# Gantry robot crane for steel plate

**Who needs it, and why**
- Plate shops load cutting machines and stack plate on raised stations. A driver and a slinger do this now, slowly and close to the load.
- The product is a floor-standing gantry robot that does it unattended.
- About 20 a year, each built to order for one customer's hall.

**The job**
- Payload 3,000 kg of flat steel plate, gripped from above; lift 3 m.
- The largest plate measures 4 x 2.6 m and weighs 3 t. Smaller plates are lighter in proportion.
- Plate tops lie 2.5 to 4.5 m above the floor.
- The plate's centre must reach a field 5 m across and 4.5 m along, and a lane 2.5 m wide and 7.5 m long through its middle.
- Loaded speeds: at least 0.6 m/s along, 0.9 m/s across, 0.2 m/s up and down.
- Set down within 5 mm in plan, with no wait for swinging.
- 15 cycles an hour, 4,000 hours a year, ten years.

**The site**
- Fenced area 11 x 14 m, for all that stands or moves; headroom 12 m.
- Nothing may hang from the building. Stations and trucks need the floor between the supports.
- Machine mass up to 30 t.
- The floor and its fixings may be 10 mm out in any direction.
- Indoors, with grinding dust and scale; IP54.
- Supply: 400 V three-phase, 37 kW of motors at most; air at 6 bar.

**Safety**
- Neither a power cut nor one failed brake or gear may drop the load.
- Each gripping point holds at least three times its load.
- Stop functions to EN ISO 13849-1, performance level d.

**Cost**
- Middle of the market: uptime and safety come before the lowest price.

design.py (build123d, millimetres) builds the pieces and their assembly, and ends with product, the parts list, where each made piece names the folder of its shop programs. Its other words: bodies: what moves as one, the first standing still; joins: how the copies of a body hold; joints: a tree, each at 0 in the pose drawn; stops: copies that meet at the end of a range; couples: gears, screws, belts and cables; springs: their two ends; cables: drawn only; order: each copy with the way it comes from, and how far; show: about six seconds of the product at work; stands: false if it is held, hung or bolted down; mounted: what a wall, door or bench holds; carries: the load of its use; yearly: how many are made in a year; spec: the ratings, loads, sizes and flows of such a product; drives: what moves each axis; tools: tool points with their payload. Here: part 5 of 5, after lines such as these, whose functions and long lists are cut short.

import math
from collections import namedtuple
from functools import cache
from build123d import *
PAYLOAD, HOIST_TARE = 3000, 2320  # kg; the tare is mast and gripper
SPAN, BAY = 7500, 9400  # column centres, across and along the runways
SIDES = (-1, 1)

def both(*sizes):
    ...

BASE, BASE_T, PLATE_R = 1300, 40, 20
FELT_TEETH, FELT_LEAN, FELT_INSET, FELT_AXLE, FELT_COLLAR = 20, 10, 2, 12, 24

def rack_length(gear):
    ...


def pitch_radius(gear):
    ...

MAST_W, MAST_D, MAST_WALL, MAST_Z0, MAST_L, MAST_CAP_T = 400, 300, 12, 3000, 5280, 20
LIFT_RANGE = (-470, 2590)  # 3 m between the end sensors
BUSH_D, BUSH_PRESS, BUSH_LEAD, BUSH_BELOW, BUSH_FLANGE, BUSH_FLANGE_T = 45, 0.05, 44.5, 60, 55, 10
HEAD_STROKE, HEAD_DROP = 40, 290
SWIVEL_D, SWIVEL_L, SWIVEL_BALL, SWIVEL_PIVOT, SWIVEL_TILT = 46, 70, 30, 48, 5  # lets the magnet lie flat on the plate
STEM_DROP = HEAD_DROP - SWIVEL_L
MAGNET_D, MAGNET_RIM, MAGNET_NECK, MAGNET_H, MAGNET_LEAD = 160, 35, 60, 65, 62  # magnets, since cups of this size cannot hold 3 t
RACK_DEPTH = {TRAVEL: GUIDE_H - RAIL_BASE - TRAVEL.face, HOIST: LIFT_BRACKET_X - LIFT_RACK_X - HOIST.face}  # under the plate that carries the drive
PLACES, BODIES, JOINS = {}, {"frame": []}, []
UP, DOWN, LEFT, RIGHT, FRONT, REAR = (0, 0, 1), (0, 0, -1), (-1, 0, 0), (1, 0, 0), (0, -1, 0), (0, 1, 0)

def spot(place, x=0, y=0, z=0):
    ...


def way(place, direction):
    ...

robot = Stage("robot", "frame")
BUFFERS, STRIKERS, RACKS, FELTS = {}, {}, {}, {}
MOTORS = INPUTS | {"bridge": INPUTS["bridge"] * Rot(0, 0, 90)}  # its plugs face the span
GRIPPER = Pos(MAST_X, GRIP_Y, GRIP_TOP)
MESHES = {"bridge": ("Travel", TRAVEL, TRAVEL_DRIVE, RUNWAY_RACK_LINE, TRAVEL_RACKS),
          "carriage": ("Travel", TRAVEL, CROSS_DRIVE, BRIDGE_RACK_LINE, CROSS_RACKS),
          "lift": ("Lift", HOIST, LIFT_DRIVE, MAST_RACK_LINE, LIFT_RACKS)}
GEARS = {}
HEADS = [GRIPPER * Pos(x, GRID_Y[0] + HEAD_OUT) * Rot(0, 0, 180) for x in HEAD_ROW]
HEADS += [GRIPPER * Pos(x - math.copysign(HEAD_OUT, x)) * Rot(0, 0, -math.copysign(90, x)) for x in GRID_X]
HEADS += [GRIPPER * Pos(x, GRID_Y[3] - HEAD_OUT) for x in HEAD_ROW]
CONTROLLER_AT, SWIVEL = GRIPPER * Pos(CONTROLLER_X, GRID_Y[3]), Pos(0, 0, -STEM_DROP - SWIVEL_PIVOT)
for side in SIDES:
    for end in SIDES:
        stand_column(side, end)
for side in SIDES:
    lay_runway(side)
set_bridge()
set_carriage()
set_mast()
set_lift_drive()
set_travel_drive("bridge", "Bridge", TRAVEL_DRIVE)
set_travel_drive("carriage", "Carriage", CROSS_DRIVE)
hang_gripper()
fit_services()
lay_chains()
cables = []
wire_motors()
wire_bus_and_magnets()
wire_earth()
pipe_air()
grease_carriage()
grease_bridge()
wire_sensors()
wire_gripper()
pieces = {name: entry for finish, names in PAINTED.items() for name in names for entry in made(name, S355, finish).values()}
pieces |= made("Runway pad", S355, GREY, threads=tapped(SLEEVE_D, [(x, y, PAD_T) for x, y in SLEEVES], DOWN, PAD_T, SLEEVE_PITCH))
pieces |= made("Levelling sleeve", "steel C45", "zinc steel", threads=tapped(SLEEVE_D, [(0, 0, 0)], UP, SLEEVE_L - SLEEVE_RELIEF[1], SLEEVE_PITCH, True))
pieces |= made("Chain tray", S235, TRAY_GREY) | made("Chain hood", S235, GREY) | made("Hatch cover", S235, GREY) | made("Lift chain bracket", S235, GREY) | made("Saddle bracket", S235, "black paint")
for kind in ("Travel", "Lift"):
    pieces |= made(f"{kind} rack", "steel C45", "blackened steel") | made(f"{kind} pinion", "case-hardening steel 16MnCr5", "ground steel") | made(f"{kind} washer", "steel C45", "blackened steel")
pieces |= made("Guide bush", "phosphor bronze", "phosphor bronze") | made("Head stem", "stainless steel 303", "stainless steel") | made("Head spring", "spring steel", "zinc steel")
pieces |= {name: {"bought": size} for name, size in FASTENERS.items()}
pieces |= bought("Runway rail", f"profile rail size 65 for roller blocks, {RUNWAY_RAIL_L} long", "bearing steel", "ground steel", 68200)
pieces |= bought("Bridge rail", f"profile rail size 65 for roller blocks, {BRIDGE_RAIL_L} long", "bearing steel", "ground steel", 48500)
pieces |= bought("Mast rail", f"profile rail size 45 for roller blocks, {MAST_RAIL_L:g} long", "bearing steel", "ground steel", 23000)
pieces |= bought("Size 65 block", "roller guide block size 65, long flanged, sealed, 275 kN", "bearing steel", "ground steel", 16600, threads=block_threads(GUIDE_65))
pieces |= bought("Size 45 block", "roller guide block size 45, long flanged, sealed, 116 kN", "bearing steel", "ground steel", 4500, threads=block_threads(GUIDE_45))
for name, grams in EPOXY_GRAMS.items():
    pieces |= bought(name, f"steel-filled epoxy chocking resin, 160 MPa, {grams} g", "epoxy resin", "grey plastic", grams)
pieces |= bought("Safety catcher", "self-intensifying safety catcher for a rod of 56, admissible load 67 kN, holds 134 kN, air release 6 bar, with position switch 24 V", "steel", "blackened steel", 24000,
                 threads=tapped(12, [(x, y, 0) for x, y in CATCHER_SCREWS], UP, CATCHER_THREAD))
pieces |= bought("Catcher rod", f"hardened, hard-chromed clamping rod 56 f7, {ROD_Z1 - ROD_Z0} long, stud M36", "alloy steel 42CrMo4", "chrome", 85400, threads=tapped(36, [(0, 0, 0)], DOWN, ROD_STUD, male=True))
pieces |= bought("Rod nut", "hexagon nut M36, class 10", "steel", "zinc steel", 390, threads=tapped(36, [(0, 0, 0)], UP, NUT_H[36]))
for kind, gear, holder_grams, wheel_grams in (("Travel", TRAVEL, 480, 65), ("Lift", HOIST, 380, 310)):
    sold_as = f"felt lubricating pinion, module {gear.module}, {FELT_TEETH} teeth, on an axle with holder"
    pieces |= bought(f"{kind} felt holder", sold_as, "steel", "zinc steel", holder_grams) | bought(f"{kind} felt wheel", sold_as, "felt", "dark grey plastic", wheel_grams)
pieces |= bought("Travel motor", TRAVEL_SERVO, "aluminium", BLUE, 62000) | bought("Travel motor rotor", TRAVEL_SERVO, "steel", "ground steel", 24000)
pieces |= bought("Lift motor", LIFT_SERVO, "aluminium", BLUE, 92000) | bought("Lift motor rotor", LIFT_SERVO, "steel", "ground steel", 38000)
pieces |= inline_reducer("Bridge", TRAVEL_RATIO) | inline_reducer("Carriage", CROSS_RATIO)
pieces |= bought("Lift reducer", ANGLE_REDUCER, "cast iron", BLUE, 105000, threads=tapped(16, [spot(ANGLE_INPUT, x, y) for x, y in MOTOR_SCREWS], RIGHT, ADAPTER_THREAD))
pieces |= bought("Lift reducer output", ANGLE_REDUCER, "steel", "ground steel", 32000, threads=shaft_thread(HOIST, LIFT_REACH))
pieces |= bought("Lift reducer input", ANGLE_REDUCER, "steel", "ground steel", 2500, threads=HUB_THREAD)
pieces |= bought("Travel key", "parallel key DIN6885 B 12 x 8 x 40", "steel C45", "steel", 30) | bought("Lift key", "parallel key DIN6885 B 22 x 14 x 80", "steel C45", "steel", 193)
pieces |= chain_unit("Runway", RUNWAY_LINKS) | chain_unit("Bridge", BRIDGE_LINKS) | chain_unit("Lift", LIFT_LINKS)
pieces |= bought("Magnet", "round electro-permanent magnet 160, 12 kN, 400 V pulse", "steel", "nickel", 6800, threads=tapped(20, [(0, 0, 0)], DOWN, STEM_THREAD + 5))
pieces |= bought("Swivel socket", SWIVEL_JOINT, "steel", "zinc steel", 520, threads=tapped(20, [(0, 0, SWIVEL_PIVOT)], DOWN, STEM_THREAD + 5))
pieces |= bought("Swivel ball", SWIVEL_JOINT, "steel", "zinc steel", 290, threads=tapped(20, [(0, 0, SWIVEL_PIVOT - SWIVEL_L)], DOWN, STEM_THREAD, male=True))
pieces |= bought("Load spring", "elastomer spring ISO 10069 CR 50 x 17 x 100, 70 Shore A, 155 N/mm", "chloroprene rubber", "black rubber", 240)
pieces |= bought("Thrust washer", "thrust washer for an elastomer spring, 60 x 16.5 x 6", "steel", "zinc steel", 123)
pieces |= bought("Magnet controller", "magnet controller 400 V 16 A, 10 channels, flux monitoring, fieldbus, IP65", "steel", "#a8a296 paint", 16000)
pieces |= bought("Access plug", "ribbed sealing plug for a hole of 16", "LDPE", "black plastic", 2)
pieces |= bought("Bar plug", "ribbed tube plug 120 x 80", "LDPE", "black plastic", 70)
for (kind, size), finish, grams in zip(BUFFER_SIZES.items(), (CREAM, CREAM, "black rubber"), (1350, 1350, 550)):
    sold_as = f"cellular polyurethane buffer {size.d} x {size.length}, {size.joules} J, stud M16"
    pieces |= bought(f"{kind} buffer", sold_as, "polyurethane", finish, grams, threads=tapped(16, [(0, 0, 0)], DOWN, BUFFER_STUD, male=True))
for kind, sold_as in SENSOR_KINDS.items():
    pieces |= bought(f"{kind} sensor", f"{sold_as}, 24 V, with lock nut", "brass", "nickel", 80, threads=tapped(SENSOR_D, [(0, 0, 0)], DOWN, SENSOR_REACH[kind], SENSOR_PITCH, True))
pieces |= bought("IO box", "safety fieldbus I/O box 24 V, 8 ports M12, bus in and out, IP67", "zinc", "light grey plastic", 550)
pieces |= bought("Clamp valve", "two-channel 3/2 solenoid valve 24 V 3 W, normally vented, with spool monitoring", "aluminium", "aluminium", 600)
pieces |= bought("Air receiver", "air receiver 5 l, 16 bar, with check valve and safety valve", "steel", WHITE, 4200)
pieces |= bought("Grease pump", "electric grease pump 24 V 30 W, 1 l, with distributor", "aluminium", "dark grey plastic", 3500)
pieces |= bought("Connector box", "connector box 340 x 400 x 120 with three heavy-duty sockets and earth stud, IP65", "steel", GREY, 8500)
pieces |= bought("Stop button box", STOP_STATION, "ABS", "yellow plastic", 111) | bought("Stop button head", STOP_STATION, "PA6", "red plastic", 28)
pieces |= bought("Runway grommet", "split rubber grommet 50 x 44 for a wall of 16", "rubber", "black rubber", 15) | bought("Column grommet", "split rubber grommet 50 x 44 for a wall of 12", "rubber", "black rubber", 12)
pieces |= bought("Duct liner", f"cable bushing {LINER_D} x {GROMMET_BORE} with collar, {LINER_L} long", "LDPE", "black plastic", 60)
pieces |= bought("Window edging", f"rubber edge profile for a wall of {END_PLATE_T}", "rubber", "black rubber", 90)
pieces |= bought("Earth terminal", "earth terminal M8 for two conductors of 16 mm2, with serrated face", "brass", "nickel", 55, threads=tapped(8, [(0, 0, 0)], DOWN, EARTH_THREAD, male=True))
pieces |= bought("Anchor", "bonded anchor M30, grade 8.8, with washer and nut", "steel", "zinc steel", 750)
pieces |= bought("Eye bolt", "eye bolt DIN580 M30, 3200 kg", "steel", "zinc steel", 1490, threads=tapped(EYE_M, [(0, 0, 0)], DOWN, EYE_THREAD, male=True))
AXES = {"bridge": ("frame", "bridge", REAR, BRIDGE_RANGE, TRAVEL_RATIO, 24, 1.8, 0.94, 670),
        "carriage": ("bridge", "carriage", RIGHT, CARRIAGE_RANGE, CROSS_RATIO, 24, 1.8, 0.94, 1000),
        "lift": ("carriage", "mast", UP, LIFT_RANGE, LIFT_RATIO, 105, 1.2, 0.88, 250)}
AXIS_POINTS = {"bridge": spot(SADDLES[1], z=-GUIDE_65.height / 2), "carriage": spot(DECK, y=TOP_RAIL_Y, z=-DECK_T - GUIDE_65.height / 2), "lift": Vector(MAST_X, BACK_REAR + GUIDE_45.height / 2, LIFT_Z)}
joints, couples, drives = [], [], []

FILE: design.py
# Each range runs from buffer to buffer. Near the columns the safety controller holds the carriage to the clear lane, by the encoders and the zone dogs
# The lift holds 52 kN by the motor's brake (117 kN) or by the safety catcher alone (134 kN); only the brake is listed
for axis, (carrier, moving, direction, limits, ratio, torque, overload, efficiency, speed) in AXES.items():
    (_, gear, drive, line, _), parts, felt, host = MESHES[axis], GEARS[axis], FELTS[axis], carrier if axis == "lift" else moving
    meshing = RACKS[axis][int((line.inverse() * drive).position.X / rack_length(gear) + len(RACKS[axis]) / 2)]
    force = round(torque * ratio * efficiency / pitch_radius(gear) * 1000, -2)
    joints += [{"name": axis, "type": "slide", "on": carrier, "moves": moving, "at": list(AXIS_POINTS[axis]), "axis": list(direction), "range": list(limits)},
               {"name": f"{axis} pinion", "type": "hinge", "on": host, "moves": f"{axis} pinion", "at": list(drive.position), "axis": list(way(drive, UP))},
               {"name": f"{axis} rotor", "type": "hinge", "on": host, "moves": f"{axis} rotor", "at": list(MOTORS[axis].position), "axis": list(UP)},
               {"name": f"{axis} felt", "type": "hinge", "on": host, "moves": f"{axis} felt", "at": list(spot(felt["holder"], z=-RACK_DEPTH[gear] - gear.face / 2)), "axis": list(way(drive, UP))}]
    couples += [{"follows": f"{axis} pinion", "drive": axis, "ratio": math.degrees(1 / pitch_radius(gear)), "between": [parts["pinion"], meshing]},
                {"follows": f"{axis} rotor", "drive": f"{axis} pinion", "ratio": ratio, "between": [parts["input"], parts["output"]], "unit": True},
                {"follows": f"{axis} felt", "drive": f"{axis} pinion", "ratio": -gear.teeth / FELT_TEETH, "between": [felt["wheel"], parts["pinion"]]}]
    drives += [{"joint": axis, "by": parts["motor"], "rated": force, "peak": round(overload * force, -2), "speed": speed, "brake": True}]

stops = [{"joint": axis, "at": limit, "between": [STRIKERS[axis, end], BUFFERS[axis, end]]} for axis in AXES for end, limit in zip(SIDES, AXES[axis][3])]
springs = []
# A head's range is its stroke on touching down; under 3 t its load spring also gives 21 below 0
for number, here in enumerate(HEADS, 1):
    head = f"head {number}"
    joints += [{"name": head, "type": "slide", "on": "mast", "moves": head, "at": list(here.position), "axis": list(UP), "range": [0, HEAD_STROKE]},
               {"name": f"magnet {number}", "type": "ball", "on": head, "moves": f"magnet {number}", "at": list(spot(here * SWIVEL)), "axis": list(UP),
                "range": {"tilt": both(SWIVEL_TILT), "lean": both(SWIVEL_TILT), "turn": both(1)}, "holds_by": "load"}]
    stops += [{"joint": head, "at": 0, "between": [f"Thrust washer-{2 * number - 1}", f"Guide bush-{number}"]}, {"joint": head, "at": HEAD_STROKE, "between": [f"Head stem-{number}", f"Guide bush-{number}"]}]
    springs += [{"copy": f"Head spring-{number}", "from": [head, list(spot(here, z=-STEM_DROP))], "to": ["mast", list(spot(here, z=-BUSH_BELOW))]}]

product = {
    "name": "Gantry robot crane, 3 t, 3 m lift",
    "yearly": 20,
    "pieces": pieces,
    "bodies": BODIES,
    "joins": JOINS,
    "joints": joints,
    "stops": stops,
    "couples": couples,
    "springs": springs,
    "drives": drives,
    "tools": [{"on": "Hub plate-1", "at": list(spot(GRIPPER, z=-HEAD_DROP - MAGNET_H)), "payload_kg": PAYLOAD}],
    # Supply, all from the cabinet, which stands apart and has the main switch, 80 A fuses and the braking resistors:
    #   400 V 3~ 15 A (27 A peak), breaker 20 A  bridge servo drive to bridge motor; 24 V 1.5 A brake output    "bridge power", 4G2.5 + 2 x 1
    #   400 V 3~ 15 A (27 A peak), breaker 20 A  carriage servo drive to carriage motor; 24 V 1.5 A brake output    "carriage power", 4G2.5 + 2 x 1
    #   400 V 3~ 43 A (52 A peak), breaker 50 A  lift servo drive to lift motor; 24 V 2.5 A brake output    "lift power", 4G10 + 2 x 1.5
    #   12 V 0.2 A  each servo drive's encoder input to its absolute encoder    "bridge encoder", "carriage encoder", "lift encoder"
    #   24 V, fuse 8 A  control supply and safety fieldbus to the three I/O boxes and the magnet controller    "bus"
    #       I/O inputs: nine limit sensors, two zone sensors, the mast's speed sensor, the catcher's switch and the valve's monitor;
    #       outputs: clamp valve and both grease pumps, each on its own lead
    #   400 V, breaker 16 A  to the magnet controller, which pulses ten magnets and reads three plate sensors    "magnets", 4G2.5
    #   earth  to the connector box's stud, the column and the runway, and from there to bridge, carriage and gripper    "earth", 16 mm2
    #   air, 6 bar  to the receiver, the valve and the safety catcher    "air"
    #   stop button, 2 NC  to the safety controller, which takes torque off all drives, sets the brakes and vents the catcher;
    #       so do its inputs for the site's fence (gate switches, light curtains, a stop button at each gate) and for the pendant,
    #       a mast that runs over 0.3 m/s or out of step with its motor, near the columns, a carriage outside the clear lane or too fast to stop at its edge,
    #       and, with the carriage outside that lane, a bridge too fast to stop before it comes near the columns
    "cables": cables,
    "order": robot.steps,
    "show": [{"move": {"lift": -150}, "seconds": 0.6},
             {"move": {"lift": 1500}, "seconds": 1.3},
             {"move": {"bridge": 4300, "carriage": 3100}, "seconds": 2},
             {"move": {"lift": -150}, "seconds": 1.2},
             {"move": {"lift": 0, "bridge": 0, "carriage": 0}, "seconds": 1.7}],
    "carries": [{"on": [f"Magnet-{number}" for number in range(1, len(HEADS) + 1)], "newtons": round(PAYLOAD * 9.81)}],
    "stands": False,
    "mounted": [name for name in BODIES["frame"] if name.startswith(("Anchor", "Base plate"))],
    "spec": {"grams": 24_500_000,
             "size": [SPAN + BASE, BAY + BASE, MAST_Z0 + MAST_L + MAST_CAP_T], "volts": 400, "watts": 37000, "ip": 54,
             "work": [{"drive": "lift", "by": "motor", "out": "lift", "travel": LIFT_RANGE[1] - LIFT_RANGE[0], "newtons": round((PAYLOAD + HOIST_TARE) * 9.81), "rated": drives[-1]["rated"]}],
             "loads": [{"on": "Hub plate-1", "newtons": round(PAYLOAD * 9.81), "way": list(DOWN)}]},
}
